**Robotic lawn mower for small gardens**

**Who needs it**
- We sell garden machines through specialist dealers, who also repair them. They lack a small mower that works alone inside a boundary wire, mulches the clippings and charges itself.
- Dealers compare our trade price with rival machines each winter. A repair must cost them little time.

**Volume and cost**
- 10,000 a year.
- Factory cost at most €260 with battery, without dock.

**Mowing**
- Cuts a strip at least 160 mm wide and covers at least 250 m² an hour (strip width times speed).
- Cutting height from 30 mm or lower to 50 mm or higher, in steps of 10 mm or finer, set by the owner.
- Climbs a 40% slope.
- Runs 2 hours on a charge, at a mean draw of 32 W from a 25.9 V battery.

**Size and handling**
- At most 500 x 400 x 260 mm, whatever the position of its moving parts.
- At most 8 kg with battery. One person carries it with fingers clear of the blade.

**Safety**
- IEC 60335-2-107 for robotic lawn mowers.
- The blade stops within 2 seconds when the mower is lifted or its stop control is pressed.
- Fingers must not reach the blade from outside at any cutting height.
- A push of 20 N or less anywhere across the front registers as an obstacle.

**Environment**
- Outdoors from spring to autumn: sun, rain, wet grass, soil. IP45. Owners hose it down.

**Must work with**
- Our dock: two contacts 53 mm apart, between 60 and 75 mm above the ground, giving 29.4 V and 2.3 A.
- Our boundary wire and its signal.

**Service**
- Blade, wheels and battery can be replaced with hand tools, without breaking a glued joint.

## Design

**What the garden asks of the drives**

At the 8 kg limit the mower weighs 78 N. A 40% slope pulls back with 78 x 0.37 = 29 N, and I allow 11 N for rolling in grass. On wheels of 67 mm radius, 40 N needs 40 x 0.067 / 2 = 1.3 N m each. If one wheel pushes alone in a turn, it needs 2.7 N m. I choose 36 mm brushless gearmotors with 2 N m rated, 4 N m peak and 66 rpm. That gives 28 m/min, and with a 180 mm cut 300 m² an hour.

Two driven wheels steer by their difference in speed, so no steering gear is needed. They stand at the rear because weight shifts there on a climb. The wheel rides on the gearbox's own bearings: the tyre's middle is only 15 mm outside the gearbox face.

I estimate the centre of mass 100 mm ahead of the axle, with the casters touching down 282 mm ahead. The driven wheels then carry about 65% of the weight. Two steel blocks, 0.79 kg together, stand beside the battery. Without them the share would be about 62%. That is a small gain for the mass, and slope tests must show whether they earn it.

**A bumper that carries the front**

A floating shell round the whole body would sense knocks from every side, but it needs a second full-size moulding, which the cost aim doesn't allow. A sprung module at the nose senses only what lies ahead, the way the mower drives.

A caster wheel swings 64 mm round its stem and must miss the blade guard. At 309 mm ahead of the axle the stem stands 73 mm from the guard's flank. That is where the bumper is, so the bumper carries the casters, and the charge contacts too, whose height then follows the front wheels.

The casters hang on bent 8 mm stainless rods. When the mower is lifted, each rod drops up to 8 mm and takes a magnet away from its sensor. The price of this layout is that ground forces reach the bumper. Its springs hold it out with 12 N, above the 0.35 x 11 = 4 N of drag I expect from the casters. Steps in the turf push harder; lawn tests must show how often they read as a knock.

**A push at the corner**

Two springs of 0.48 N/mm are squeezed 13 mm at rest. The sensor lets go after 3 mm more: 2 x 0.48 x 16 = 15 N, plus about 1 N from the rubber boot.

The bumper reaches 145 mm to each side, as far as the rear wheels. At 129 mm it would miss a knock on their outer 16 mm.

The corner lies 143 mm off the middle. In plain bushes, 68 mm over their outer ends and with friction of 0.2, 2 x 0.2 x 143 / 68 = 84% of a corner push would be lost, and 16 N would become 100 N. So two hardened 8 mm rods run in four linear ball bushes. They have only 0.04 mm of room, closer than a moulding holds, so the seats in carrier and bumper body are cored small and reamed in jigs.

At 28 m/min, 7.1 kg carries 0.5 x 7.1 x 0.46² = 0.75 J. The springs and boot absorb about 0.14 J in their 8 mm. Rubber rings on the rods take the rest, and two braced lugs in the chassis back the carrier. The peak force must still be worked out: a corner hit puts 143 / 44 = 3.3 times its force on each pair of ball bushes, rated 274 N apiece.

**Moving a spinning blade up and down**

A motor for the height would add a drive and its electronics; the cost aim decides for a hand setting. A threaded sleeve that turns the blade motor would wind up its lead and its rubber bellows. Here the motor sits in a cup that slides straight in a sleeve of the chassis. Two springs lift it with 14 to 21 N against about 8 N of weight, one on each side so that they don't cock it. A cam locks a toothed rack on the cup. Half a turn with an 8 mm hexagon key frees it; it then moves from 25 to 60 mm in steps of 5. There is no scale, so the owner counts steps or measures. Two fingers move it by holes in its guard, between the blade's sharp arms. That hazard stays open: the guard needs a grip outside the blade's circle.

The cup has 0.7 mm of play, for moulding scatter and for nylon that swells in damp air. At the lowest setting 57 mm of it is guided, so the blade's tip can dip 0.7 / 57 x 90 = 1.1 mm.

The blade is a four-pointed star in 1.5 mm hardened stainless steel, driven directly at 4,200 rpm by a 60 W motor. Both edges of each arm are ground, since it runs both ways.

**Keeping fingers out at every height**

A fixed guard alone would leave the blade exposed at its lowest setting. So a dish travels with the blade. Its skirt stands 5 mm outside the tips and reaches 4 mm below them, closed at the rear and with 6 mm gaps at the front to let grass in. Two fixed guards with combs surround it. All three are polypropylene.

**Keeping the hose out**

Chassis and cover are ASA, which stands sunlight, and meet on one sloping plane. The top plate is polycarbonate, which needs a UV-stabilised grade. The gasket is soft foam: at the shoulders the nearest screw is over 40 mm inside the rim, and solid rubber would bend the halves apart. A tongue squeezes it from 3 to 2 mm. Bellows close the blade's sleeve, a boot closes the bumper's, and lip seals run on the three motor shafts. A membrane vent lets the body breathe.

**Power, stops and leads**

The pack holds 25.9 x 5 = 130 Wh, which is 4 hours at 32 W and leaves room for ageing and thick grass. It stands 4 mm behind the wall that faces the blade.

Five magnetic switches watch stop button, casters and bumper. All are on at rest, so a lost magnet or a broken wire reads as a stop, a lift or a knock. The stop button cuts the drives in hardware.

The bumper's leads pass through the boot and along the waist. The blade's lead has slack for 35 mm of travel.

**What 10,000 a year pays for**

The plastic shells, guards and wheel hubs are injection moulded, and the blade is stamped. Glass-filled nylon goes where loads meet: motor cup, wheel flanges and bumper carrier. The cam shaft and blade hub are turned in aluminium, and the weights are sawn from bar. Motors, pack, bushes, seals and fasteners are bought.

**Putting together and taking apart**

Gearmotors go in from the sides, then the battery and weights under their holder. The blade unit drops in from above, with its bellows and fixed guards from below. The bumper is built apart and slid into the nose. Main board and cover follow, then the movable guard, blade and wheels.

Four screws hold the blade. A nylon patch on the thread locks them, and they are renewed with each blade. A snap cap and one nut free a wheel. The battery is the weak spot: six cover screws, four on the board's supports and four on the holder, and eight plugs. For the quick repair that dealers need, the well should get a sealed hatch, which isn't in the model yet.

**Check against the brief**

- Cost: not costed; the parts list must be priced against €260 before release. The hand-set height, the single front bumper and the direct blade drive serve it.
- Volume: the moulded and stamped pieces suit 10,000 a year.
- Strip and area: met, 180 mm and 300 m² an hour.
- Cutting height: met, 25 to 60 mm in steps of 5.
- Slope: torque met, 1.3 N m against 2. Grip is missed on wet grass: 40 N on 0.65 x 72 = 47 N asks for a coefficient of 0.85, somewhat less once weight shifts to the rear. Rubber on wet grass gives well under that, so the wheels would slip. The rear tyres need sharper lugs that bite into the turf; slope tests must settle their shape, and they may mark the lawn.
- Run time: met by calculation, 4 hours at 32 W.
- Size: met, 440 x 348 x 229 mm with the casters swung to their worst positions and dropped.
- Mass: met, 7.1 kg.
- Carrying: met. Rails at the waist leave openings 30 to 37 mm wide, over guard slots of 6 mm.
- Safety standard, 2-second stop and finger access: to be tested, once the grip for the height lies outside the blade's circle.
- Obstacle push: met by calculation, 16 N in the middle and little more at the corners, across the full width of the rear wheels.
- IP45: to be tested.
- Dock: contacts are 53 mm apart and span 60 to 75 mm. Only their top 4 mm is upright, since they curve under the chin, so seating is to be tested. The 29.4 V suits seven cells in series, 7 x 4.2 V, and 2.3 A the 4 A fuse.
- Boundary wire: two pick-up coils in the bumper, to be tested with our signal.
- Service: met for the wheels and the blade. Thread glue on the blade's screws would be a glued joint to break; their nylon patch lets go to a hand key. The battery takes 14 screws; the movable guard's edge is 2 mm from the axes of the two front cover screws, and a 6 mm driver shank needs 3 mm. The screws must move outward or the guard's edge inward; then reaching them with a driver is to be tested.

**Open points**

- The model that follows still has the old rear tyres, the finger holes over the blade and the front cover screws too close to the movable guard's edge. It lacks the battery hatch.
- These points hold up its release, since mending each of them changes a mould.

design.py (build123d, millimetres) builds the pieces and their assembly, and ends with product, the parts list, where each made piece names the folder of its shop programs. Its other words: bodies: what moves as one, the first standing still; joins: how the copies of a body hold; joints: a tree, each at 0 in the pose drawn; after: joints that move first; holds_by: the pair that keeps a setting, or hand, or load; lifted: off the floor for this move; stops: copies that meet at the end of a range; followers: pushed along until they touch; rolls: how it runs on the floor; springs: their two ends; cables: drawn only; order: each copy with the way it comes from, and how far; show: about six seconds of the product at work; along: threaded on before the wire is fixed; yearly: how many are made in a year; spec: the ratings, loads, sizes and flows of such a product; drives: what moves each axis; tools: tool points with their payload; tolerances: datums, sizes and fits that matter, by piece. Part 1 of 4:

FILE: design.py
"""Robotic lawn mower. The rear axle stands at y = 0, the nose points to -y and the mower's left is +x."""
import math

from build123d import *


WALL = 2.5  # moulded wall
THICK_WALL = 3  # cover and bumper
DRAFT = math.tan(math.radians(1))
PIN_DRAFT = math.tan(math.radians(0.6))
DRILL_POINT = math.tan(math.radians(118 / 2))
SHUT_DRAFT = math.tan(math.radians(4))  # of edges along which a mould's halves shut on each other
CORNER, THICK_CORNER, ROOT, RIB_ROOT = 1.25, 1.5, 1, 0.6  # inside radii: between walls, between thick walls, and at the foot of a boss and of a rib

# Plans are rows of corners (x, y, radius) on the left half, from front to rear.
# Seam between chassis and cover: a plane that rises to the rear
SEAM_Z, SEAM_SLOPE = 173, 0.085  # height over the axle; rise for each mm
BAND = 15  # height of the bands above and below the seam
NOSE_PLAN = [(38, -269, 60), (103, -247, 7)]
EAR, SHOULDER = (106.5, -219), (122.5, -91)
WAIST_PLAN = [(68, -212, 12), (72, -126, 12)]
TAIL_PLAN = [(125, 28, 9), (90, 42, 30)]
RIM_PLAN = [*NOSE_PLAN, (*EAR, 6), *WAIST_PLAN, (*SHOULDER, 10), *TAIL_PLAN]
FRAME_PLAN = [*NOSE_PLAN, (*SHOULDER, 60), *TAIL_PLAN]  # the rim with the handle rails
HANDLE_PLAN = [(97.5, -217.2, 2), (112, -98.3, 3), *WAIST_PLAN[::-1]]  # opening inside a rail
RAIL_CORE_PLAN = [(103.9, -218.5, 1), (119.7, -92.5, 1), (115.1, -96, 1), (100.2, -217.7, 1)]
GROOVE_OUT, GROOVE_IN, GROOVE_DEEP = 1.8, 5, 4.5  # from the rim's edge
GASKET_HIGH, TONGUE = 3, 2.5

# Chassis tub
TUB_INSET = 5
DECK_Z, WELL_Z, SHELF_Z, KNEE_Z = 101, 37, 143, 107  # undersides
WELL_FRONT = -68
HIP_PLAN = [*RIM_PLAN[:5], (111, -91, 11), (102, 36, 9), (80, 42, 30)]
KNEE_PLAN = [*RIM_PLAN[:5], (104, -84, 13), (100, 36, 9), (80, 42, 30)]
FOOT_PLAN = [*RIM_PLAN[:5], (99, -84, 13), (97, 36, 10), (80, 42, 30)]
VENT_AT, VENT_HOLE, VENT_D = (52, -246), 6, 12  # under the nose; lets the sealed body breathe and the buzzer be heard
DECK_TOP, WELL_TOP = DECK_Z + WALL, WELL_Z + WALL
COVER_SCREWS = [(76, -232), (76, -85), (73, 27)]
COVER_BOSS_DROP, COVER_SEAT, RING_SEAT = 6, 4, 1.15  # the last is the depth for an O-ring of 1.5

# Top plate, cover and keypad pod
PLATE_PLAN = [(0, -304, 110), (33, -296.5, 2), (47, -280, 2), (98, -270, 13), (109, -217, 9), (65, -210, 14), (71, -129, 14), (120, -91, 12), (121.5, 51, 20)]
PLATE_CURVE = [(-310, 164.5), (-270, 175), (-220, 187), (-170, 196.5), (-130, 203), (-85, 209), (-45, 213), (-18, 212), (3, 206), (20, 198), (34, 196), (60, 197.5)]  # y, z of its top
PLATE_THICK, PLATE_GAP = 3, 0.4
PLATE_SCREWS = [(55, -232), (100, -65), (100, 0)]
PLATE_BOSS, PLATE_SPIGOT_D, PLATE_WELL_D, PLATE_RING = 9, 6.3, 8.7, 1.5  # each boss ends in a spigot, sealed in the cover's well by an O-ring of that cord
LEAD_IN = math.tan(math.radians(15))  # of the spigots' tips, which pass through their O-rings
COVER_STEP = 4
POD_PLAN = [(38, -218, 14), (38, -103, 14)]
POD_Z, POD_SLOPE = 226.8, 0.064  # plane of the pod's rim, over the axle
POD_RIM, KEYPAD_THICK = 1, 0.7
DRAIN_X, DRAIN_WIDE = 26, 1.5
CHANNEL_END, CHANNEL_WIDE, CHANNEL_Z = -214.5, 3, 210.6  # under the keypad, from the stop button's well to the front drains
KEYS, KEY_D, LAMP_AT, LAMP_D = [(24.5, -130.5), (24.5, -152.5)], 16.5, (8.5, -151.5), 3
TAIL_SLOT_Y = -116
BUTTON_Y, BUTTON_D, BUTTON_TOP, BUTTON_TRAVEL = -177, 42, 220.5, 3
BUTTON_SKIRT = 214.8
BUTTON_THICK, BUTTON_FLOOR, BUTTON_CUP_Z, BUTTON_FOOT = 2.2, 211, 206, 188.5
CHIMNEY_D, CHIMNEY_BORE, BUTTON_TUBE_D = 20.4, 16.4, 12  # the chimney guides the cap and keeps water from the spring; the tube guides the stem
CHIMNEY_TOP = BUTTON_TOP - BUTTON_THICK - BUTTON_TRAVEL
RAIN_X, RAIN_Y, RAIN_SEAT, RAIN_NUT_Z = 5, -205, 213.5, 208.5
RAIN_HEAD, RAIN_LONG, RAIN_PLAIN = (3.6, 0.5, 2), 10, 2  # radius, rim and height
KEY_BOARD_Z, KEY_BOARD_SIZE = 192, (64, 76)  # its upper face
KEY_BOARD_Y, KEY_BOARD_SCREWS, KEY_BOARD_WINDOW = -159, [(25, -184), (25, -138)], BUTTON_TUBE_D + 1
STOP_SENSOR_R = 8.75  # from the button's axis

# Rear wheels and their drives
AXLE_Z = WHEEL_R = 67
LUGS = 16
HUB_X = 119  # the hub's inner face
RIM_R, CAP_R, SPLINES = 45, 22, 8
TYRE_IN, TYRE_OUT, TYRE_R, LUG_WIDE, LUG_FACE = -15, 25, 61, 7.2, 21.5  # along the axle from the hub's inner face
LUG_ROWS = [(TYRE_IN, -8, 53.5, 9.5, 0.5), (-3.5, 8.5, 59.5, 5.5, 0), (13, TYRE_OUT, 53.5, 9.5, 0)]  # from, to, root's radius and half width, stagger
RIM_IN, RIM_LIP, CAP_SEAT = -13.5, 20.5, 22.4
PRY_WIDE, PRY_DEEP = 6, 1.5  # notch for a screwdriver under the cap
STRETCH = 0.97  # a tyre's bore, as a share of its rim
COLLAR_X, SPIGOT_D = 102, 41
FLANGE_SCREWS = (44, 34)  # apart in z and y
FLANGE_SEAT, FLANGE_FACE, FLANGE_EAR = 7, 11, 12  # from the collar to the gearbox and to the heads of the two sets of screws
GEARBOX_D, GEARBOX_LONG, WHEEL_MOTOR_LONG, GEARBOX_PCD, PILOT_D = 36, 39.5, 42, 28, 22
HUB_LONG, DRIVE_AF, DRIVE_FLANGE_D, DRIVE_FLANGE = 12, 14, 20, 2  # the steel hexagon between shaft and hub
SEAL_D, SEAL_OD, SEAL_WIDE = 10, 18, 4  # radial shaft seal 10 x 18 x 4

# Blade unit: heights are measured from the blade's underside
BLADE_Y, CUT_HEIGHT, CUT_LOW, CUT_HIGH, CUT_STEP = -168, 40, 25, 60, 5
BLADE_R, BLADE_THICK, BLADE_TIP, BLADE_ROOT, BLADE_PCD, BLADE_BORE, BLADE_HOLE = 90, 1.5, 8, 21, 28, 14, 4.5
BEVEL_ANGLE, BEVEL_LAND = 25, 0.2
BLADE_HUB_D, BLADE_HUB_FLANGE, BLADE_HUB_BOSS, BLADE_HUB_TOP, SHAFT_D = 40, 8, 18, 14, 8
KEY_WIDE, KEY_LONG, KEY_FLOOR = 2, 10, 2.8
SUPPORT_R, SUPPORT_SKIRT, SUPPORT_FOOT, SUPPORT_RIM, BLADE_MOTOR_Z = 32, 12, 18.5, 113, 22.5
BLADE_MOTOR_D, BLADE_MOTOR_LONG, BLADE_MOTOR_PCD = 57, 55, 38
PILOT_SEAT = BLADE_MOTOR_Z - 2  # the motor's pilot lands here, which sets the gasket's squeeze
SLEEVE_FOOT, SLEEVE_TOP, SPIGOT_R, SLEEVE_RIBS, SLEEVE_PLAY = 81, 150, 34.6, 8, 0.7  # these heights and the cam's are over the floor
POST_REACH, EAR_LONG, EAR_WIDE, EAR_THICK = 44.5, 7, 18, 4
ECCENTRIC_REACH, CAM_Z, CAM_D, CAM_THROW, CAM_THICK, CAM_LAND = 54, 143, 20, 3, 4, 0.4
ECCENTRIC_END, ECCENTRIC_AF, ECCENTRIC_HEX, ECCENTRIC_RING_Z, JOURNAL_LONG = 91, 8, 6, 106, 10
DETENT_R, DETENT_ANGLE, DETENT_DROP, DETENT_NOTCH = 7.7, -50, 3, 0.45  # the plunger in the cam: where it stands when locked, and how far it hangs down
PLUNGER_D, PLUNGER_LONG, PLUNGER_BALL, PLUNGER_STROKE, PLUNGER_SLOT = 4, 9, 2.5, 0.8, (0.6, 0.7)  # ball plunger M4 x 9
TRACK_Z = CAM_Z - DETENT_DROP - 0.15
BALL_OUT = CAM_Z - DETENT_DROP - TRACK_Z + DETENT_NOTCH  # of its case, in the notch
RACK_TIP, RACK_ROOT, RACK_WIDE, RACK_LEAD = 44.7, 40.8, 4.4, 0.6
BELLOWS_WALL, BELLOWS_ROOT, BELLOWS_CREST, BELLOWS_FOLDS, CUFF_LONG, CUFF_GRIP = 0.85, 35.3, 45.5, 4, 7, 0.3
BELLOWS_HOLE = 47.5  # radius of its opening in the fixed guards
BELLOWS_LONG = DECK_Z - CUT_HEIGHT - SUPPORT_SKIRT
TIE_WIDE, TIE_THICK, TIE_HEAD = 3.6, 1.2, (6.4, 6.2, 4.6)  # cable tie 3.6 x 300, its tail cut off
POST_AT = (POST_REACH, BLADE_Y)
POST_D = 8.6
POST_TOP = CUT_HIGH + SUPPORT_RIM - 0.15
ECCENTRIC_Y = BLADE_Y + ECCENTRIC_REACH

# Guards
COMB_TIP, COMB_ROOT, GUARD_KNEE, GUARD_REAR = 31.5, 52, 66, -73
COMB_PITCH, COMB_FLARE, APRON_Z, APRON_REAR = 14.5, 1.8, 41, -236  # the skirt comes lower across the front
GUARD_ROOF = [(GUARD_KNEE, 0.5, 0.5, 0.5), (70, 1.8, 2.1, 2), (73.5, 4.4, 5.8, 5.3), (77, 8, 11, 10), (84, 16, 24, 19), (90, 24, 37, 25), (96, 32, 51, 29), (DECK_Z, 40, 66, 31)]  # z; set in at the front, the waist and the rear
GUARD_SLOTS = [((122.5, -82), (88, -109)), ((122.5, -104), (82, -137)), ((122, -124), (81, -164)), ((121.5, -145), (79, -186)), ((121, -168), (72, -210)), ((119, -196), (78, -224))]
GUARD_SLOT_WIDE = 6
GUARD_HEEL = 77  # under this height the rear edges lean back for the mould
GUARD_SCREWS = [(46, BLADE_Y - 26), (46, BLADE_Y + 26)]  # through both guards
GUARD_REAR_SCREW = (48, -86)
INNER_GUARD_R, INNER_COMB_TIP, INNER_RING_R = 102, 42, 61.5
INNER_WINGS = (-42, 66)  # from the blade's axis along y
# The movable guard rises and falls with the blade, and its heights are from the blade's underside
DISH_THICK, DISH_BORE, DISH_PCD, DISH_PEG, GRIP_X, GRIP_D = 2, 21, 55, (25.5, 10.5), 66, 20
SKIRT_R, SKIRT_THICK, SKIRT_TOP, SKIRT_DROP, SKIRT_GAPS, SKIRT_GAP = 97.5, 2.4, 5.5, 4, 25, 6  # the gaps let the grass in at the front, but no finger
HORN = [(-103, DECK_Z - 9), (GUARD_REAR, DECK_Z - 9), (GUARD_REAR, DECK_Z - 2), (GUARD_REAR + 20, KNEE_Z), (GUARD_REAR + 20, KNEE_Z + 2), (GUARD_REAR + 6, KNEE_Z + 2), (-102.8, DECK_Z - 1)]  # y, z of the lip's side

# Bumper, casters and charge contacts
BUMPER_PLAN = [(0, -354.5, 150), (29, -349.5, 3), (38, -341.5, 4), (84, -334, 200), (144, -313.3, 7), (145.5, -273.8, 7), (84, -297, 200), (43, -307, 8), (30, -315, 8)]
BUMPER_REAR = BUMPER_PLAN[-1][1]
BUMPER_FOOT, BUMPER_SEAM, BUMPER_TOP, BUMPER_SLOPE = 94.5, 135.5, 206.7, 0.17  # the top is a plane, given over the axle
BUMPER_DISH_PLAN, BUMPER_DISH = [(22, -362, 1), (90, -287, 1)], 1.5
BUMPER_BEVEL = (6, 3.2)  # of the top's edge: height and width
SEAL_OUT, SEAL_IN, SEAL_DEEP, SEAL_TONGUE, SEAL_HIGH = 1.2, 3.2, 4, 1.75, 3  # the cover's groove, from its edge; the body's tongue; the foam's height
JAW_PLAN, JAW_Z = [(0, -353, 150), (30, -348, 1), (33, -319, 3)], 87
CHIN_PLAN, CHIN_Z = [(32.3, -344.5, 1), (32.8, -319.5, 3)], 64
CHIN_FRONT = CHIN_PLAN[0][1] + 0.5
PAD_WIDE, PAD_TOP, PAD_PROUD = 58, 121, 1.8
BUMPER_SCREWS, BUMPER_SEAT = [(68, -325), (117.5, -296)], 131
COIL_AT, COIL_POCKET_Z, COIL_D, COIL_LONG = (51, -321), 76, 13, 28
CONTACT_X, CONTACT_WIDE, CONTACT_THICK, CONTACT_R, CONTACT_TOP, CONTACT_SCREW_Y, CONTACT_END = 26.5, 8, 4, 7, 75, -329, -322
LIMITER_D, LIMITER_LONG, LIMITER_FLANGE, CONTACT_RING_SEAT = 5, 4, (6.5, 1), 1.25  # brass sleeve between contact and tag, and the seat of its O-ring
CONTACT_SEAT = CHIN_Z + LIMITER_LONG
CONTACT_TAG_Z = CONTACT_SEAT + LIMITER_FLANGE[1]
STEM_X, STEM_Y, ROD_D, ROD_R = 110, -309, 8, 10
ROD_TOP, ROD_KNEE_Z, ROD_ELBOW, ROD_TAP, ROD_FLAT, ROD_EYE, ROD_HOLE = 125, 76.5, (25, -2, 60), 11, 18, 9, 6.2
STEM_FOOT, STEM_DROP = 83, 8
THRUST_PIN_Z, THRUST_PIN, THRUST_WASHER, LIFT_MAGNET = 84, (2.5, 12), (8.4, 15, 1.6), (8.2, 13, 3)
STEM_SEAT = THRUST_PIN_Z + THRUST_PIN[0] / 2 + THRUST_WASHER[2] + 1  # ends of the stem's tube, which is packed with grease against water
STEM_HEAD = ROD_TOP - LIFT_MAGNET[2] - STEM_DROP - 1
CASTER_R, CASTER_WIDE, TRAIL, CASTER_GROOVES, CASTER_CAP_R, CASTER_RIM_R = 37, 34, 27, 14, 21, 19
CASTER_GROOVE, CASTER_GROOVE_WIDE, CASTER_GROOVE_ROW = 0.9, 1.6, (1, 13)  # depth, width, and ends from the crown; the two rows are staggered
CASTER_AXLE, BUSH_D, BUSH_LONG = 30, 10, 5.5  # shoulder length; flanged plain bush
GUIDE_X, GUIDE_Z, GUIDE_D, GUIDE_TAP, BUMPER_TRAVEL = 20, 118.5, 8, 11, 8
GUIDE_BOSS, GUIDE_TIP, GUIDE_BORE = -298, -321.5, 7.95  # the boss's end, the guide rod's front end inside the bumper, and its reamed press seat
GUIDE_GROOVE, GUIDE_LEAD = (1.9, 0.95, 7), (0.2, 0.6)  # groove for a circlip DIN 6799: land before it, width and root; depth and length of the rod's lead-ins
GUIDE_POSITION = 0.05  # tolerance zone of the rods' bores and of the ball bushes' seats
BALL_BUSH_D, BALL_BUSH_LONG, BALL_BUSH_GROOVES = 15, 24, (17.5, 1.1, 14.3)  # linear ball bush 8 x 15 x 24; its grooves' span, width and root
BALL_BUSH_SEAT, BALL_BUSH_LEAD = 14.92, 0.6  # its reamed press seat, and the lead-in
CARRIER_LONG, CARRIER_TUBE_R = 68, 9.8
STOP_THICK, BUFFER_THICK, SPRING_SEAT = 3, 5, -267
CARRIER_FRONT = GUIDE_BOSS + BUFFER_THICK + BUMPER_TRAVEL
CARRIER_REAR = CARRIER_FRONT + CARRIER_LONG
GUIDE_LONG = CARRIER_REAR + STOP_THICK - GUIDE_TIP
NECK_WIDE, NECK_HIGH, NECK_R, NECK_FRONT, NECK_REAR = 83, 32, 13.5, -300, -276  # the oval collars that the boot grips
BROW_GAP, BROW_FRONT = 4.5, -274  # the hood over the boot's rear end
BOOT_WALL, BOOT_FOLD, BOOT_FOLDS, BOOT_CUFF = 0.8, 6.5, 3, 6  # wall, and depth of the folds
CARRIER_SCREWS, CARRIER_THICK, CARRIER_EDGE = [(34, -250), (34, -222)], 3, 4.3
ARM_Z, ARM_THICK, ARM_TIP, ARM_SCREWS = 112, 4, -240, [(0, -325.5), (0, -333.5)]
LIFT_BOARD_Z, LIFT_BOARD_SCREWS = 120, [(38, -326), (86, -307.5)]
LIFT_BOARD_PLAN = [(24, -344, 2), (60, -317.5, 2), (101.7, -314, 2), (101.7, -298, 2), (46, -311.5, 2), (32, GUIDE_TIP - 1, 2)]
BUMP_BOARD_Z, BUMP_BOARD_Y, BUMP_BOARD_SIZE, BUMP_BOARD_SCREW = 107, -231, (27, 36), (9.5, -243)
BUMP_SENSOR_Y = ARM_TIP - 2.5  # ahead of the magnet, so that it lets go early

# Battery, ballast and main board
BOARD_THICK = 1.6
BATTERY_SIZE, CRUSH_GAP = (135, 40, 70), 4  # the gap lies behind the wall that faces the blade
BATTERY_Y = WELL_FRONT + WALL + 0.2 + CRUSH_GAP + BATTERY_SIZE[1] / 2
WEIGHT_SIZE, WEIGHT_X = (18, 40, 70), 79
PAD_SIZE, PAD_THICK, HOLDER_SCREWS = (172, 36), 2, [(25, -80), (14, -13)]
HOLDER_Z = WELL_TOP + BATTERY_SIZE[2] + 1.4
MAIN_BOARD_Y, MAIN_BOARD_Z, MAIN_BOARD_SIZE, MAIN_BOARD_HOLES = -28, 141, (170, 76), (160, 48)
BOARD_STANDOFF = 6
SHELF_SCREW_X, SHELF_BOSS_Z, SHELF_SCREW_PITCH = 108, 156, 48
CLIP_SCREWS, CLIP_Z = [(46, -181.5), (-30, -108)], 119  # cable clips of the bumper's and the blade's leads
CLIP_D, CLIP_THICK, CLIP_REACH = 5, 1.2, 10.5

# Springs: wire, outside, active coils, free length
HEIGHT_SPRING, BUMPER_SPRING, BUTTON_SPRING = (0.8, 12.2, 22, 128), (1.4, 23, 7, 46), (0.9, 12.4, 3, 18.5)
HEIGHT_SPRING_LONG = CUT_HEIGHT + SUPPORT_RIM - EAR_THICK + 0.15 - DECK_TOP
BUMPER_SPRING_LONG = SPRING_SEAT - NECK_FRONT
BUTTON_SPRING_Z = BUTTON_CUP_Z + 1.6
BUTTON_SPRING_LONG = BUTTON_TOP - BUTTON_THICK - BUTTON_SPRING_Z

# Connectors (length, width, height of the socket, height with the plug), and where they stand on their boards
MICRO_FIT = {ways: (1.5 * ways + 3.65, 7.4, 9.9, 17.6) for ways in (2, 6, 8)}  # Molex Micro-Fit 3.0, two rows
XH = {ways: (2.5 * ways + 2.4, 5.75, 7, 9.8) for ways in (3, 6, 8)}  # JST XH
MAIN_SOCKETS = {"left wheel": (63, 31), "right wheel": (-63, 31), "blade": (-63, -31), "battery": (42, 31), "charge": (67, -31), "lift": (49, -31), "bump": (32, -31), "keys": (-40, -31)}
LIFT_SOCKETS = {"lead": (0, -339.5), "left coil": (22, -330), "right coil": (-22, -330)}
BUMP_SOCKET = (0, 13)
TAG_THICK, TAG_REACH, TAG_HIGH = 0.3, 4.5, 7.65
KEY_SOCKETS = {"lead": (-19.5, 32), "rain": (12, -33)}

UP = (Align.CENTER, Align.CENTER, Align.MIN)
DOWN = (Align.CENTER, Align.CENTER, Align.MAX)
CUT = Mode.SUBTRACT


def both(*spots):
    """Each spot, and its twin on the other side."""
    return [(side * x, *rest) for x, *rest in spots for side in (1, -1)]


def incline(z, slope):
    """The plane at height z over the axle that rises to the rear by slope."""
    return Plane((0, 0, z), x_dir=(1, 0, 0), z_dir=(0, -slope, 1))


def plan(corners, z=0, inset=0, slope=0, half=True, least=0.5):
    """The face inside a plan's rounded corners, set in by inset, at height z; no corner's radius falls under least."""
    if half:
        corners = [*corners, *((-x, y, r) for x, y, r in corners[::-1] if x)]
    points = [Vector(x, y * math.hypot(1, slope)) for x, y, _ in corners]
    ways = [(b - a).normalized() for a, b in zip(points, points[1:] + points[:1])]
    points = [p + Vector(-u.Y - v.Y, u.X + v.X) * (inset / (1 + u.dot(v))) for p, u, v in zip(points, ways[-1:] + ways, ways)]
    arcs = []
    for k, p in enumerate(points):
        u, v = ways[k - 1], ways[k]
        turn = math.atan2(u.cross(v).Z, u.dot(v))
        room = 0.48 * min((p - points[k - 1]).length, (p - points[(k + 1) % len(points)]).length)
        reach = min(max(corners[k][2] - math.copysign(1, turn) * inset, least) * math.tan(abs(turn) / 2), room)
        arcs.append((p - u * reach, p + (v - u).normalized() * reach * math.tan(abs(turn) / 4), p + v * reach))
    edges = [edge for a, b in zip(arcs, arcs[1:] + arcs[:1]) for edge in (Edge.make_three_point_arc(*a), Edge.make_line(a[2], b[0]))]
    return incline(z, slope) * Face(Wire(edges))


def walls(corners, *levels, slope=0, half=True, least=0.5):
    """The solid that rises through a plan at levels (z, inset)."""
    return Solid.make_loft([plan(corners, z, inset, slope, half, least).outer_wire() for z, inset in levels], ruled=True)


def on_seam(corners, *levels, half=True, least=0.5):
    """The same, with heights measured from the seam."""
    return walls(corners, *((SEAM_Z + z, inset) for z, inset in levels), slope=SEAM_SLOPE, half=half, least=least)


def rib(x, y, *levels):
    """The solid that rises through levels over the oblong between two x and two y."""
    return walls([(x[0], y[0], 0), (x[1], y[0], 0), (x[1], y[1], 0), (x[0], y[1], 0)], *levels, half=False)


def profile(*points):
    """A section (radius, z) to revolve about Z; a third number rounds that corner."""
    face = Face(Wire.make_polygon([(p[0], 0, p[1]) for p in points]))
    for r, z, radius in (p for p in points if len(p) == 3):
        face = face.fillet_2d(radius, [face.vertices().sort_by_distance((r, 0, z))[0]])
    return face


def post(d, root, tip, draft=PIN_DRAFT):
    """A drafted boss or core pin along Z, d across at its tip."""
    long = abs(tip - root)
    plane = Plane((0, 0, root), z_dir=(0, 0, tip - root))
    return Solid.make_cone(d / 2 + long * draft, d / 2, long, plane) if draft else Solid.make_cylinder(d / 2, long, plane)


def round_end(solid, radius, top):
    """The solid with the edges of its top or its bottom rounded."""
    level = [face for face in solid.faces() if abs(face.normal_at().Z) > 0.9]
    return solid.fillet(radius, ShapeList(level).sort_by(Axis.Z)[-1 if top else 0].edges())


def pilot(d, mouth, floor):
    """The cored hole for a tapping screw of that diameter."""
    return post(0.8 * d - 2 * abs(floor - mouth) * PIN_DRAFT, mouth, floor)


def seam_z(y):
    return SEAM_Z + SEAM_SLOPE * y


def cover_boss_z(y):
    return round(seam_z(y)) - COVER_BOSS_DROP


def plate_z(y):
    """Height of the top plate's face."""
    (y0, z0), (y1, z1) = next((a, b) for a, b in zip(PLATE_CURVE, PLATE_CURVE[1:]) if y <= b[0])
    return z0 + (z1 - z0) * (y - y0) / (y1 - y0)


def plate_boss_z(y):
    return round(plate_z(y) - PLATE_THICK - PLATE_BOSS)


def below_plate(depth):
    """All that lies more than depth under the top plate's face."""
    with BuildPart() as under:
        with BuildSketch(Plane.YZ.offset(-160)):
            with BuildLine():
                curve = Spline(*[(y, z - depth) for y, z in PLATE_CURVE])
                Polyline(curve @ 1, ((curve @ 1).X, DECK_Z), ((curve @ 0).X, DECK_Z), curve @ 0)
            make_face()
        extrude(amount=320)
    return under.part


def oval(y, grow):
    """The outline of the collars at y, grown all round. It is curved everywhere, so that a band presses everywhere."""
    centre, r = NECK_WIDE / 2 - NECK_R, NECK_R + grow
    joint = 2 * math.atan((NECK_HIGH / 2 - NECK_R) / centre)
    x, z = centre + r * math.sin(joint), r * math.cos(joint)
    half = [((x, z), (0, NECK_HIGH / 2 + grow), (-x, z)), ((-x, z), (-centre - r, 0), (-x, -z))]
    return Wire([Edge.make_three_point_arc(*((side * u, y, GUIDE_Z + side * v) for u, v in arc)) for side in (1, -1) for arc in half])


def neck(*levels):
    """The oval of the boot and its collars, along Y through levels (y, growth)."""
    return Solid.make_loft([oval(y, grow) for y, grow in levels], ruled=True)


# ---------------------------------------------------------------- chassis and cover


def toward(level, other, share):
    """The level (plan, z) that lies that share of the way to another."""
    mix = lambda a, b: a + (b - a) * share
    return [tuple(map(mix, p, q)) for p, q in zip(level[0], other[0])], mix(level[1], other[1])


def tub_body(wall=0):
    """The tub's outside, or its inside at that wall; the inside corner that the shelf makes on that side is rounded."""
    top, least = SEAM_Z + BAND, THICK_CORNER if wall else 0.5
    levels = [(FOOT_PLAN, WELL_Z + wall), (KNEE_PLAN, KNEE_Z), (HIP_PLAN, SHELF_Z + wall), (RIM_PLAN, SHELF_Z + 1.5 + wall), (RIM_PLAN, top + wall)]
    sections = lambda rows: [plan(corners, z, TUB_INSET + wall + (SEAM_Z - z) * DRAFT, least=least) for corners, z in rows]
    k = 3 if wall else 2  # the level of that corner
    start, end = (toward(levels[k], other, min(THICK_CORNER / abs(other[1] - levels[k][1]), 0.1)) for other in (levels[k - 1], levels[k + 1]))
    with BuildPart() as tub:
        loft(sections([*levels[:k], start]), ruled=True)
        loft(sections([start, toward(levels[k], toward(start, end, 0.5), 0.5), end]))
        loft(sections([end, *levels[k + 1:]]), ruled=True)
        with BuildSketch(Plane.YZ) as blade_room:
            front = WELL_FRONT + wall
            Polygon((-300, 30), (front + 0.2, 30), (front - 1.3, DECK_Z + wall), (-300, DECK_Z + wall), align=None)
            fillet(blade_room.vertices().sort_by_distance((front, DECK_Z))[0], 1 + wall)
        extrude(amount=140, both=True, mode=CUT)
    return tub.part


def scallop(grow, top):
    """The way for a rear cover screw, open to the back."""
    x, y = COVER_SCREWS[2]
    corners = [(x - 4.6, y - 4.6, 4.4), (x + 4.6, y - 4.6, 4.4), (x + 4.6, y + 10.5, 1), (x - 4.6, y + 10.5, 1)]
    return walls(corners, (WELL_Z - 1, -grow - (top - WELL_Z) * PIN_DRAFT), (top, -grow), half=False)


def carrier_buttress():
    """A rib through the carrier's bosses, and a braced lug behind it that takes the blows from the screws."""
    (x, front), (_, rear) = CARRIER_SCREWS
    lug, top = rear + CARRIER_EDGE + 0.2, GUIDE_Z + CARRIER_THICK / 2
    with BuildPart() as buttress:
        add(rib((x - 1.1, x + 1.1), (front, lug + 1), (DECK_Z, -0.2), (GUIDE_Z - CARRIER_THICK, 0)))
        add(rib((x - 1.1, x + 1.1), (lug + 1, lug + 26), (DECK_Z, -0.2), (top, 0)))
        split(bisect_by=Plane((0, lug + WALL, top), z_dir=(0, 0.7, 1)), keep=Keep.BOTTOM)
        add(rib((x - 3.5, x + 3.5), (lug, lug + WALL), (DECK_Z, -0.2), (top, 0)))
    return buttress.part


def tub_room():
    """The room in the tub, round all that stands in it."""
    with BuildPart() as room:
        add(tub_body(WALL))
        well, deck = room.faces().filter_by(Plane.XY).sort_by(Axis.Z)[:2]
        fillet([*well.edges(), *deck.edges().sort_by(Axis.Y)[:-1]], CORNER)
        rear = scallop(2.2, cover_boss_z(COVER_SCREWS[2][1]))
        add([rear, rear.mirror(Plane.YZ)], mode=CUT)
        fillet(room.edges(Select.NEW).filter_by(lambda edge: edge.center().Z < cover_boss_z(COVER_SCREWS[2][1]) - 1), RIB_ROOT)
        standing = [Pos(x, y) * post(13.6, DECK_Z, cover_boss_z(y)) for x, y in both(*COVER_SCREWS[:2])]
        standing += [Pos(0, BLADE_Y) * post(2 * SPIGOT_R + 1, DECK_Z, SLEEVE_TOP)]
        standing += [Pos(0, ECCENTRIC_Y) * post(17, DECK_Z, CAM_Z)]
        standing += [Pos(x, y) * post(8.4, DECK_Z, DECK_Z + 16) for x, y in both(*GUARD_SCREWS, GUARD_REAR_SCREW)]
        standing += [Pos(x, y) * post(7.2, DECK_Z, GUIDE_Z - CARRIER_THICK / 2) for x, y in both(*CARRIER_SCREWS)]
        standing += [Pos(x, y) * post(8.4, DECK_Z, CLIP_Z) for x, y in CLIP_SCREWS]
        standing += [Pos(x, y) * post(6, DECK_Z, BUMP_BOARD_Z) for x, y in both(BUMP_BOARD_SCREW)]
        standing += [Pos(x, y) * post(7.2, DECK_Z, HOLDER_Z) for x, y in both(HOLDER_SCREWS[0])]
        standing += [Pos(x, y) * post(9.5, WELL_Z, HOLDER_Z) for x, y in both(HOLDER_SCREWS[1])]
        standing += [Pos(x, y) * post(7.2, SHELF_Z, SHELF_BOSS_Z) for x, y in shelf_screws()]
        add(standing, mode=CUT)
        fillet(room.edges(Select.NEW), ROOT)
        add([carrier_buttress(), carrier_buttress().mirror(Plane.YZ)], mode=CUT)
        # ribs round the battery and the weights
        bay_rear, x = BATTERY_Y + BATTERY_SIZE[1] / 2 + 0.2, BATTERY_SIZE[0] / 2 + 0.2
        add(walls([(100, bay_rear, 0), (100, bay_rear + 2, 0)], (WELL_Z, 0), (WELL_TOP + 12, 0.2)), mode=CUT)
        side_rib = rib((x, x + 2.1), (WELL_FRONT, bay_rear + 1), (WELL_Z, 0), (WELL_TOP + 6, 0.15))
        bay_front = BATTERY_Y - BATTERY_SIZE[1] / 2 - 0.1
        spacers = [rib((u - 0.8, u + 0.8), (WELL_FRONT, bay_front - 0.3), (WELL_Z, -0.3), (WELL_TOP + 25, 0)) for u in (x - 14, WEIGHT_X)]
        add([one for left in (side_rib, *spacers) for one in (left, left.mirror(Plane.YZ))], mode=CUT)
    return room.part


def shelf_screws():
    return both(*((SHELF_SCREW_X, MAIN_BOARD_Y + way * SHELF_SCREW_PITCH / 2) for way in (1, -1)))


def wheel_side(side, x):
    """The place on the rear axle, x from the middle, with Z outward."""
    return Location((side * x, 0, AXLE_Z), (0, side * 90, 0))


def nose_pockets():
    """They core out the rim over the boot, from the inside; the outer ones are deeper."""
    reach = lambda floor: on_seam(RIM_PLAN, (floor - BAND, GROOVE_IN - 0.7), (1, GROOVE_IN - 1))
    return [Pos(19.8 * k, NECK_REAR) * walls([(8.7, 0, 0), (8.7, 30, 0)], (SHELF_Z - 10, 0), (SEAM_Z, -0.5)) & reach(3.4 if abs(k) == 2 else 6.2) for k in range(-2, 3)]


def sleeve_rib():
    """One of the ribs on which the motor support slides; it has no draft, and a lead-in at its top."""
    face, back = SUPPORT_R + SLEEVE_PLAY / 2, SPIGOT_R - 0.8
    return Solid.extrude(Pos(0, -1) * profile((face, SLEEVE_FOOT), (back, SLEEVE_FOOT), (back, SLEEVE_TOP), (face + 1.2, SLEEVE_TOP), (face, SLEEVE_TOP - 2)), (0, 2, 0))


def collared_tub():
    """The tub's outside, with the collars for the boot, the wheel flanges and the bellows."""
    with BuildPart() as tub:
        add(round_end(tub_body().solid(), 2 * ROOT, top=False))
        collars = [neck((NECK_REAR, 0), (NECK_REAR + 22, 0.3)), *(wheel_side(side, COLLAR_X) * post(SPIGOT_D + 7, -14, 0) for side in (1, -1))]
        add([*collars, *(Pos(x, y) * post(6, DECK_TOP, DECK_Z - 4.4) for x, y in both(BUMP_BOARD_SCREW))])
        fillet(tub.edges(Select.NEW), ROOT)
        add(Pos(0, BLADE_Y) * post(2 * SPIGOT_R, DECK_Z + 1, SLEEVE_FOOT))
        fillet(tub.edges(Select.NEW), RIB_ROOT)
        with Locations(*(wheel_side(side, COLLAR_X) for side in (1, -1))):
            with GridLocations(*FLANGE_SCREWS, 2, 2):
                add(post(9.5, -14, 0))
    return tub.part


def make_chassis():
    with BuildPart() as chassis:
        # rim with its two handle rails, cored from below
        add(on_seam(FRAME_PLAN, (-BAND, 0.9), (1 - BAND, 0.25), (1, 0)))
        openings = [on_seam(HANDLE_PLAN, (-BAND - 1, -0.3), (2, 0), half=False), round_end(on_seam(RAIL_CORE_PLAN, (-BAND - 1, 0), (-WALL, 0.25), half=False), RIB_ROOT, top=True)]
        add([*openings, *(o.mirror(Plane.YZ) for o in openings)], mode=CUT)
        add(round_end(on_seam(RIM_PLAN, (-BAND - 1, 2.4), (-GROOVE_DEEP - WALL, 2.6)), RIB_ROOT, top=True) - Box(NECK_WIDE + 18, 40, 60, mode=Mode.PRIVATE).moved(Pos(0, NECK_REAR + 6, SHELF_Z)), mode=CUT)
        with Locations(Location((0, NECK_REAR + 6, SEAM_Z + SEAM_SLOPE * NOSE_PLAN[0][1] - BAND + 0.9), (-1, 0, 0))):
            Box(NECK_WIDE + 18, 40, 10, align=DOWN, mode=CUT)  # level over the boot, for the mould's slide
        brow = neck((BROW_FRONT, BROW_GAP + WALL - 0.2), (NECK_REAR + 22, BROW_GAP + WALL + 0.1))
        add(split(brow, Plane((0, BROW_FRONT, GUIDE_Z), z_dir=(0, DRAFT, 1)), mode=Mode.PRIVATE))
        add(neck((NECK_REAR, BROW_GAP + 0.2), (NECK_REAR + 23, BROW_GAP - 0.1)), mode=CUT)
        add(collared_tub())
        split(bisect_by=incline(SEAM_Z, SEAM_SLOPE), keep=Keep.BOTTOM)
        add(tub_room(), mode=CUT)
        add([Pos(x, y) * post(POST_D, DECK_Z + 1, POST_TOP) for x, y in both(POST_AT)])  # they guide the height springs
        add(on_seam(RIM_PLAN, (-GROOVE_DEEP, GROOVE_OUT + 0.05), (1, GROOVE_OUT - 0.05)) - on_seam(RIM_PLAN, (-GROOVE_DEEP - 1, GROOVE_IN - 0.05), (2, GROOVE_IN + 0.1)), mode=CUT)
        add(neck((NECK_REAR - 1, -WALL + 0.25), (NECK_REAR + 20, -WALL)), mode=CUT)
        add(nose_pockets(), mode=CUT)
        with Locations(*(wheel_side(side, COLLAR_X) for side in (1, -1))):
            add([post(SPIGOT_D + 0.2, 0, -16), post(SPIGOT_D + 3.2, 0, -2.6, 0)], mode=CUT)
            with GridLocations(*FLANGE_SCREWS, 2, 2):
                add(post(5, 0, -8.6, 0), mode=CUT)  # for an M4 insert
        # sleeve of the motor support, slotted for its ears and its rack
        with Locations((0, BLADE_Y)):
            add(post(2 * SUPPORT_R + SLEEVE_PLAY + 0.6, SLEEVE_TOP + 1, SLEEVE_FOOT - 1), mode=CUT)
            with PolarLocations(0, SLEEVE_RIBS, 180 / SLEEVE_RIBS):
                add(sleeve_rib())
            ear_floor = CUT_LOW + SUPPORT_RIM - 2 * EAR_THICK
            for angle, wide, floor in ((0, RACK_WIDE + 0.4, DECK_TOP), (90, EAR_WIDE + 0.4, ear_floor), (-90, EAR_WIDE + 0.4, ear_floor)):
                slot = [(wide / 2, SUPPORT_R - 4, 0), (wide / 2, SUPPORT_R + 5, 0)]
                add(Rot(0, 0, angle) * walls(slot, (floor, 0), (SLEEVE_TOP + 1, -0.5)), mode=CUT)
        # the eccentric's bore; half of its top is a track for the plunger, whose ends stop the half turn and whose notch holds it locked
        with Locations(Location((0, ECCENTRIC_Y), (0, 0, DETENT_ANGLE))):
            add(Solid.revolve(profile((0, DECK_Z - 1), (5.05, DECK_Z - 1), (5.15, DECK_Z + 9), (5.55, CAM_Z - JOURNAL_LONG - 1), (5.67, CAM_Z + 1), (0, CAM_Z + 1)), 360, Axis.Z), mode=CUT)
            add(rib((-10, 10), (-PLUNGER_D / 2 - 0.05, 10), (TRACK_Z, 0), (CAM_Z + 1, -0.04)), mode=CUT)
            add(Solid.make_cylinder(PLUNGER_BALL / 2 + 0.05, 10, Plane((0, 0, TRACK_Z - DETENT_NOTCH + PLUNGER_BALL / 2 + 0.05), z_dir=(1, 0, 0))), mode=CUT)
        # screw holes, cores in the tall bosses, and the vent
        holes = [Pos(x, y) * hole for x, y in both(POST_AT) for hole in (pilot(4.2, POST_TOP, POST_TOP - 16), post(4.6, DECK_Z, POST_TOP - 18.5))]
        holes += [Pos(VENT_AT) * post(VENT_HOLE, DECK_Z, DECK_TOP, 0)]
        holes += [Pos(x, y) * post(9, DECK_Z, cover_boss_z(y) - COVER_SEAT) for x, y in both(*COVER_SCREWS[:2])]
        rear = scallop(0, cover_boss_z(COVER_SCREWS[2][1]) - COVER_SEAT)
        holes += [rear, rear.mirror(Plane.YZ)]
        holes += [Pos(x, y) * post(d, cover_boss_z(y), cover_boss_z(y) - deep, 0) for x, y in both(*COVER_SCREWS) for d, deep in ((4.5, COVER_SEAT), (8.3, RING_SEAT))]
        holes += [Pos(x, y) * pilot(4.2, DECK_Z, DECK_Z + 14) for x, y in both(*GUARD_SCREWS, GUARD_REAR_SCREW)]
        holes += [Pos(x, y) * pilot(3.5, GUIDE_Z - CARRIER_THICK / 2, DECK_TOP) for x, y in both(*CARRIER_SCREWS)]
        holes += [Pos(x, y) * pilot(2.9, BUMP_BOARD_Z, DECK_Z - 2.5) for x, y in both(BUMP_BOARD_SCREW)]
        holes += [Pos(x, y) * pilot(4.2, CLIP_Z, DECK_TOP) for x, y in CLIP_SCREWS]
        holes += [Pos(x, y) * pilot(3.5, HOLDER_Z, DECK_TOP - 0.5) for x, y in both(*HOLDER_SCREWS)]
        holes += [Pos(x, y) * post(5.5, WELL_Z, DECK_Z - 1) for x, y in both(HOLDER_SCREWS[1])]
        holes += [Pos(x, y) * pilot(3.5, SHELF_BOSS_Z, SHELF_BOSS_Z - 9) for x, y in shelf_screws()]
        add(holes, mode=CUT)
    return chassis.part


def make_main_gasket():
    """Soft closed-cell EPDM foam, drawn flat; it lies in the rim's groove."""
    with BuildPart() as gasket:
        flat = [incline(0, SEAM_SLOPE).to_local_coords(plan(RIM_PLAN, 0, inset, SEAM_SLOPE)) for inset in (GROOVE_OUT + 0.1, GROOVE_IN - 0.1)]
        extrude(flat[0], GASKET_HIGH, dir=(0, 0, 1))
        extrude(flat[1], GASKET_HIGH, dir=(0, 0, 1), mode=CUT)
    return gasket.part


def cover_body(wall=0, corner=0):
    """The cover's outside above its band, or its inside at that wall, with the radius corner under its ceilings."""
    with BuildPart() as body:
        add(walls(RIM_PLAN, (SHELF_Z, COVER_STEP + wall - 0.3), (POD_Z, COVER_STEP + wall + 1.1), least=corner + 0.5))
        add(below_plate(PLATE_THICK + PLATE_GAP + wall), mode=Mode.INTERSECT)
        pod = walls(POD_PLAN, (POD_Z - 45, wall - 1.3), (POD_Z - (wall and wall + POD_RIM), wall), slope=POD_SLOPE)
        if corner:
            fillet(body.edges(Select.NEW), corner)
        add(round_end(pod, corner, top=True) if corner else pod)
        if not wall:
            fillet(body.edges(Select.NEW), ROOT)
        split(bisect_by=incline(SEAM_Z + BAND / 2, SEAM_SLOPE), keep=Keep.TOP)
    return body.part


def drain_channel(side, grow, floor, top):
    """The way by which water leaves the stop button's well, grown all round."""
    start, end = Vector(0, BUTTON_Y, floor), Vector(side * DRAIN_X, CHANNEL_END, floor)
    with BuildPart() as channel:
        with BuildSketch(Plane.XY.offset(floor)):
            SlotCenterPoint(tuple((start + end) / 2)[:2], tuple(end)[:2], CHANNEL_WIDE + 2 * grow)
        extrude(amount=top - floor, taper=-1)
    return channel.part


def cover_room():
    """The room in the cover, round all that hangs in it."""
    with BuildPart() as room:
        add(cover_body(THICK_WALL, THICK_CORNER))
        add(round_end(on_seam(RIM_PLAN, (-COVER_BOSS_DROP - 2, THICK_WALL + 0.4), (BAND - THICK_WALL, THICK_WALL + 0.8)), THICK_CORNER, top=True))
        hanging = [Pos(x, y) * post(13.7, POD_Z, plate_boss_z(y) - WALL) for x, y in both(*PLATE_SCREWS)]
        hanging += [Pos(x, y) * post(9.5, POD_Z, cover_boss_z(y)) for x, y in both(*COVER_SCREWS)]
        add(hanging, mode=CUT)
        fillet(room.edges(Select.NEW), ROOT)
        hanging = [Pos(x, y) * post(6, POD_Z, KEY_BOARD_Z) for x, y in both(*KEY_BOARD_SCREWS)]
        hanging += [Pos(x, RAIN_Y) * post(8.4, POD_Z, RAIN_NUT_Z) for x in (RAIN_X, -RAIN_X)]
        hanging += [drain_channel(side, 1.6, CHANNEL_Z - 2, POD_Z) for side in (1, -1)]
        add(hanging, mode=CUT)
        with Locations((0, BUTTON_Y)):
            add([post(BUTTON_D + 5, POD_Z, BUTTON_FLOOR - WALL), post(CHIMNEY_D + 0.6, POD_Z, BUTTON_CUP_Z - WALL), post(BUTTON_TUBE_D, POD_Z, BUTTON_FOOT), post(14.6, POD_Z, BUTTON_CUP_Z - 2 - WALL)], mode=CUT)
    return room.part


def make_cover():
    with BuildPart() as cover:
        add(on_seam(RIM_PLAN, (0, 0.5), (0.5, 0), (BAND - 1, 0.25), (BAND, 1.2)))
        add(on_seam(RIM_PLAN, (-TONGUE, GROOVE_OUT + 0.4), (0, GROOVE_OUT + 0.3)))  # tongue on the gasket
        add(cover_body())
        fillet(cover.edges(Select.NEW), RIB_ROOT)
        add(cover_room(), mode=CUT)
        add([Pos(x, y) * post(9.5, seam_z(y), cover_boss_z(y)) for x, y in both(*COVER_SCREWS)])  # the bosses' ends, which reach into the chassis
        # keypad recess with four drains
        add(walls(POD_PLAN, (POD_Z - POD_RIM, 1.6), (POD_Z + 1, 1.5), slope=POD_SLOPE), mode=CUT)
        with BuildSketch(incline(POD_Z - POD_RIM + 0.2, POD_SLOPE)):
            with Locations((DRAIN_X, -160), (-DRAIN_X, -160)):
                Rectangle(DRAIN_WIDE, 125)
        extrude(amount=2, mode=CUT)
        # well of the stop button, which drains by two channels into the front pair
        add(Pos(0, BUTTON_Y) * post(BUTTON_D + 1, POD_Z, BUTTON_FLOOR), mode=CUT)
        for side in (1, -1):
            add(drain_channel(side, 0, CHANNEL_Z, POD_Z), mode=CUT)
            add(rib((side * DRAIN_X - DRAIN_WIDE / 2, side * DRAIN_X + DRAIN_WIDE / 2), (CHANNEL_END - 6, CHANNEL_END), (CHANNEL_Z, 0), (POD_Z, -0.2)), mode=CUT)
        # chimney with the spring's cup, O-ring seat and guide of the stem
        with Locations((0, BUTTON_Y)):
            add(post(CHIMNEY_D, CHANNEL_Z - 1, CHIMNEY_TOP))
            add([post(CHIMNEY_BORE, POD_Z, BUTTON_CUP_Z), post(10.6, POD_Z, BUTTON_CUP_Z - 2, 0), post(8.05, POD_Z, BUTTON_FOOT)], mode=CUT)
        with Locations((0, TAIL_SLOT_Y, POD_Z - 10)):
            Box(12, 2, 14, mode=CUT)  # for the keypad's tail
        with Locations(*both((RAIN_X, RAIN_Y))):  # seats of the rain electrodes and their O-rings
            add(post(8, RAIN_NUT_Z + 2, RAIN_SEAT, 0))
            add([post(3.2, POD_Z, RAIN_NUT_Z), post(6.7, POD_Z, RAIN_SEAT - RING_SEAT, 0)], mode=CUT)
        holes = [Pos(x, y) * pilot(2.9, KEY_BOARD_Z, POD_Z + POD_SLOPE * y - POD_RIM - WALL) for x, y in both(*KEY_BOARD_SCREWS)]
        for x, y in both(*PLATE_SCREWS):
            floor = plate_boss_z(y)  # the O-ring lies on a ledge, above the spigot's lead-in
            holes += [Pos(x, y) * post(PLATE_WELL_D, POD_Z, floor + PLATE_RING), Pos(x, y) * post(PLATE_SPIGOT_D + 0.6, POD_Z, floor), Pos(x, y) * post(3.2, POD_Z, floor - WALL, 0)]
        for x, y in both(*COVER_SCREWS):  # M4 inserts
            holes += [Pos(x, y) * post(5, cover_boss_z(y), cover_boss_z(y) + 8, 0), Pos(x, y) * post(4.2, cover_boss_z(y), plate_z(y) - 7, PIN_DRAFT * 0.8)]
        add(holes, mode=CUT)
    return cover.part


def make_top_plate():
    with BuildPart() as plate:
        add(walls(PLATE_PLAN, (SHELF_Z, -0.6), (POD_Z, 0.8)))
        add(below_plate(0), mode=Mode.INTERSECT)
        add(below_plate(PLATE_THICK), mode=CUT)
        add(walls(POD_PLAN, (POD_Z - 50, -1.9), (POD_Z, -0.45), slope=POD_SLOPE), mode=CUT)
        r, shoulder = PLATE_SPIGOT_D / 2, 2 * PLATE_RING + 0.5
        for x, y in both(*PLATE_SCREWS):  # a spigot with a lead-in for its O-ring, and a shoulder over the ring
            with Locations((x, y, plate_boss_z(y))):
                add(turned((0, 0), (r - PLATE_RING * LEAD_IN, 0, 0.2), (r, PLATE_RING, 1), (r + 0.025, shoulder), (0, shoulder)))
                add(post(8, plate_z(y) - 1.5 - plate_boss_z(y), shoulder))
        add([Pos(x, y) * pilot(2.9, plate_boss_z(y), plate_boss_z(y) + PLATE_BOSS - 0.5) for x, y in both(*PLATE_SCREWS)], mode=CUT)
    return plate.part


def make_keypad():
    """Membrane keypad with four embossed keys and two lamp windows, drawn on the pod."""
    floor = incline(POD_Z - POD_RIM, POD_SLOPE)
    with BuildPart() as keypad:
        extrude(plan(POD_PLAN, POD_Z - POD_RIM, 1.9, POD_SLOPE), KEYPAD_THICK, dir=floor.z_dir)
        with BuildSketch(floor.offset(KEYPAD_THICK)):
            with Locations(*both(*KEYS)):
                Circle(KEY_D / 2)
            with Locations(*both(LAMP_AT)):
                Circle(LAMP_D / 2)
        extrude(amount=0.25)
        with Locations((0, BUTTON_Y)):
            add(post(BUTTON_D + 1.4, POD_Z, BUTTON_FOOT, 0), mode=CUT)
        with Locations(*both((RAIN_X, RAIN_Y))):
            add(post(8.4, POD_Z, BUTTON_FOOT, 0), mode=CUT)
    return keypad.part

def make_stop_button():
    """Its origin is the foot of the stem. The ring under the cap slides in the cover's chimney."""
    top, skirt, r = BUTTON_TOP - BUTTON_FOOT, BUTTON_SKIRT - BUTTON_FOOT, BUTTON_D / 2
    under, guide, guide_end = top - BUTTON_THICK, CHIMNEY_BORE / 2 - 0.1, BUTTON_SPRING_Z + BUTTON_TRAVEL + 0.4 - BUTTON_FOOT
    with BuildPart() as button:
        revolve(profile((0, 0), (3.6, 0), (3.9, 0.4), (4.19, under), (guide - 1.4, under), (guide - 1.3, guide_end), (guide - 0.4, guide_end), (guide, guide_end + 0.4), (guide + 0.08, under),
                        (r - 2.1, under, 0.6), (r - 2, skirt), (r, skirt), (r - 0.15, top - 0.3, 2), (r / 2, top), (0, top)), Axis.Z)
        add(pilot(3.5, 0, under - 0.5), mode=CUT)
    return button.part


def make_rain_electrode():
    """A domed M3 stud; its origin is under the head."""
    r, rim, high = RAIN_HEAD
    with BuildPart() as stud:
        with BuildSketch(Plane.XZ):
            with BuildLine():
                Polyline((0, high), (0, -RAIN_LONG), (1.2, -RAIN_LONG), (1.5, 0.4 - RAIN_LONG), (1.5, 0), (r, 0), (r, rim))
                TangentArc((0, high), (r, rim), tangent=(1, 0))
            make_face()
        revolve(axis=Axis.Z)
    return stud.part


# ---------------------------------------------------------------- guards


def guard_plan(front=0, waist=0, rear=0):
    """The outer guard's plan, set in by different amounts on its way up."""
    return [(35 - 0.3 * front, -271 + front, 25), (129 - waist, -209 + 1.4 * front - 0.66 * waist, 28 + 0.2 * front), (131 - waist, -118, 30), (132 - rear, -79, 14), (132.5 - rear, -30, 2)]


def guard_body(wall=0):
    """The outer guard's outside, or its inside at that wall."""
    with BuildPart() as dome:
        roof = []
        for z, *insets in GUARD_ROOF:
            lean = min((z - GUARD_KNEE) / 11, 1)  # 0 on the upright skirt, 1 on the slope
            roof.append(plan(guard_plan(*insets), z - wall * (0.2 + 0.8 * lean), wall * (1.1 - 0.6 * lean)))
        loft(roof)
        loft([plan(guard_plan(), COMB_ROOT - wall, wall * 1.1), roof[0]], ruled=True)
    return dome.part


def tooth(wide, thick, long, flare=0):
    """A comb tooth that hangs from its origin; flare rounds its root."""
    root = [(1, flare), (0, flare), (-0.3 * flare, 0.3 * flare), (-flare, 0)] if flare else [(1, 0)]
    sections = [Wire.make_rect(wide + 2 * more, thick - 0.03 * (1 - z), Plane.XY.offset(z)) for z, more in root]
    return Solid.make_loft([*sections, Wire.make_rect(wide - 1.4, thick - 0.6, Plane.XY.offset(-long))], ruled=True)


def guard_end():
    """The corners (y, z) of the outer guard's rear edge, from above to below."""
    heel, foot = GUARD_REAR + (DECK_Z - GUARD_HEEL) * DRAFT, COMB_ROOT - 1
    return [(GUARD_REAR - DRAFT, DECK_Z + 1), (heel, GUARD_HEEL), (heel + (GUARD_HEEL - foot) * SHUT_DRAFT, foot)]


def make_outer_guard():
    with BuildPart() as guard:
        add(guard_body())
        with BuildSketch(Plane.YZ):
            Polygon(*guard_end(), (0, COMB_ROOT - 1), (0, DECK_Z + 1), align=None)
        extrude(amount=140, both=True, mode=CUT)
        # lip that climbs the tub's flanks and ends in a horn
        flank = walls(KNEE_PLAN, (DECK_Z - 8, 1), (KNEE_Z + 1, 4.2)) - walls(KNEE_PLAN, (DECK_Z - 9, 5.9), (KNEE_Z + 2, 5.5))
        with BuildSketch(Plane.YZ):
            Polygon(*HORN, align=None)
        add(flank & extrude(amount=120, both=True, mode=Mode.PRIVATE))
        add(guard_body(WALL), mode=CUT)
        with BuildSketch(Plane.XY.offset(GUARD_KNEE)):
            for start, end in GUARD_SLOTS:
                for side in (1, -1):
                    a, b = Vector(side * start[0], start[1]), Vector(side * end[0], end[1])
                    SlotCenterPoint((a + b) / 2, a + (b - a).normalized() * GUARD_SLOT_WIDE / 2, GUARD_SLOT_WIDE)
        extrude(amount=DECK_Z - GUARD_KNEE, taper=-0.6, mode=CUT)
        with BuildSketch(Plane.XY.offset(DECK_Z)):
            with Locations((0, BLADE_Y)):
                Circle(BELLOWS_HOLE)
            with Locations((0, ECCENTRIC_Y)):
                Circle(8)
            with Locations(*both(*GUARD_SCREWS, GUARD_REAR_SCREW)):
                Circle(2.3)
        extrude(amount=-2 * WALL, mode=CUT)
        add([Pos(x, y) * post(8.6, DECK_Z + 1, COMB_ROOT) for x, y in both(*COVER_SCREWS[:2])], mode=CUT)  # ways for the cover's screws
        apron = walls(guard_plan(), (APRON_Z, 0.15), (COMB_ROOT, 0)) - walls(guard_plan(), (APRON_Z, WALL * 1.1 - 0.15), (COMB_ROOT, WALL * 1.1))
        add(split(apron, Plane((0, APRON_REAR, COMB_ROOT), z_dir=(0, 1, -DRAFT)), Keep.BOTTOM, mode=Mode.PRIVATE))
        # comb, from the rear corner round to the front
        line = plan(guard_plan(), COMB_ROOT, 1.4).outer_wire()
        start = line.param_at_point(line.closest_points((140, GUARD_REAR - 3, COMB_ROOT))[0])
        way = -math.copysign(COMB_PITCH / line.length, line.tangent_at(start).Y)
        teeth = []
        while (spot := line.position_at(start % 1)).X > COMB_PITCH / 4:
            root = APRON_Z if spot.Y < APRON_REAR - 1 else COMB_ROOT
            teeth.append(Plane((spot.X, spot.Y, root), x_dir=line.tangent_at(start % 1), z_dir=(0, 0, 1)) * tooth(5, 2.3, root - COMB_TIP, COMB_FLARE))
            start += way
        add([*teeth, *(t.mirror(Plane.YZ) for t in teeth)])
    return guard.part


def inner_guard_underside():
    return [(INNER_GUARD_R - WALL, COMB_ROOT), (INNER_GUARD_R - WALL - 0.4, 74.5, 2.5), (59.3, DECK_Z - 2 * WALL, 2)]


def inner_guard_wings():
    """The slice in which its two wings lie; their ends lean for the mould."""
    (front, rear), lean = INNER_WINGS, (DECK_Z - COMB_ROOT + 1) * SHUT_DRAFT
    with BuildPart() as wings:
        with BuildSketch(Plane.YZ.offset(-INNER_GUARD_R - 5)):
            Polygon((front, COMB_ROOT - 1), (rear, COMB_ROOT - 1), (rear - lean, DECK_Z), (front + lean, DECK_Z), align=None)
        extrude(amount=2 * INNER_GUARD_R + 10)
    return wings.part


def make_inner_guard():
    """A tray with a comb on each side. Its origin is on the blade's axis at the floor."""
    top, r = DECK_Z - WALL, INNER_GUARD_R
    with BuildPart() as guard:
        revolve(profile((BELLOWS_HOLE - 0.1, top - WALL), (BELLOWS_HOLE, top), (60, top, 4), (r - 0.4, 76, 5), (r, COMB_ROOT), *inner_guard_underside()), Axis.Z)
        add(inner_guard_wings() + post(2 * INNER_RING_R, COMB_ROOT - 1, DECK_Z, DRAFT), mode=Mode.INTERSECT)
        with BuildSketch(Plane.XY.offset(top - 2 * WALL)):
            SlotCenterPoint((0, BELLOWS_HOLE - 1), (0, ECCENTRIC_REACH), 13.6)  # for the height key
        extrude(amount=3 * WALL, taper=-1, mode=CUT)
        with Locations(*((x, y - BLADE_Y, top) for x, y in both(*GUARD_SCREWS))):
            Cylinder(2.3, 12, mode=CUT)
        teeth = [Rot(0, 0, angle) * Pos(r - WALL / 2, 0, COMB_ROOT) * Rot(0, 0, 90) * tooth(4.5, 2.2, COMB_ROOT - INNER_COMB_TIP) for angle in range(-20, 37, 8)]
        add([*teeth, *(t.mirror(Plane.YZ) for t in teeth)])
    return guard.part


def dish_section(up=0):
    """The corners (radius, z) of the movable guard's underside, or of a face that far into its wall."""
    flat, out = SUPPORT_SKIRT - DISH_THICK + up, SKIRT_R - SKIRT_THICK * (1 - up / DISH_THICK)
    return [(DISH_BORE / 2, flat), (42 - 0.3 * up, flat, 6 - up), (53 - 0.3 * up, flat + 6, 6 + up), (76 + 0.2 * up, flat + 6, 20 + up), (out - 0.1, SKIRT_TOP + 2.4 + 0.8 * up, 1 + up), (out, SKIRT_TOP)]


def make_movable_guard():
    """A dish over the blade, whose skirt reaches below it: shut at the rear and a comb at the front. Its origin is the blade's underside."""
    with BuildPart() as guard:
        revolve(profile(*dish_section(), (SKIRT_R - SKIRT_THICK + 0.1, -SKIRT_DROP), (SKIRT_R - 0.2, -SKIRT_DROP), *dish_section(DISH_THICK)[::-1]), Axis.Z)
        with PolarLocations(0, SKIRT_GAPS, 90 + 90 / SKIRT_GAPS, 180):
            add(rib((-SKIRT_GAP / 2, SKIRT_GAP / 2), (SKIRT_R - 5, SKIRT_R + 2), (-SKIRT_DROP - 1, -0.1), (SKIRT_TOP - 0.5, 0.1)), mode=CUT)
        with Locations(*both(DISH_PEG)):  # they let it fit one way only
            add(post(2.9, SUPPORT_SKIRT - 1, SUPPORT_SKIRT + 2.5, 2 * DRAFT))
        with PolarLocations(DISH_PCD / 2, 4):
            add(post(3.8, SUPPORT_SKIRT, 0, 0), mode=CUT)
        with Locations((0, ECCENTRIC_REACH)):
            Hole(7)  # for the height key
        with Locations(*both((GRIP_X, 0))):
            Hole(GRIP_D / 2)  # two fingers set the height by these
    return guard.part
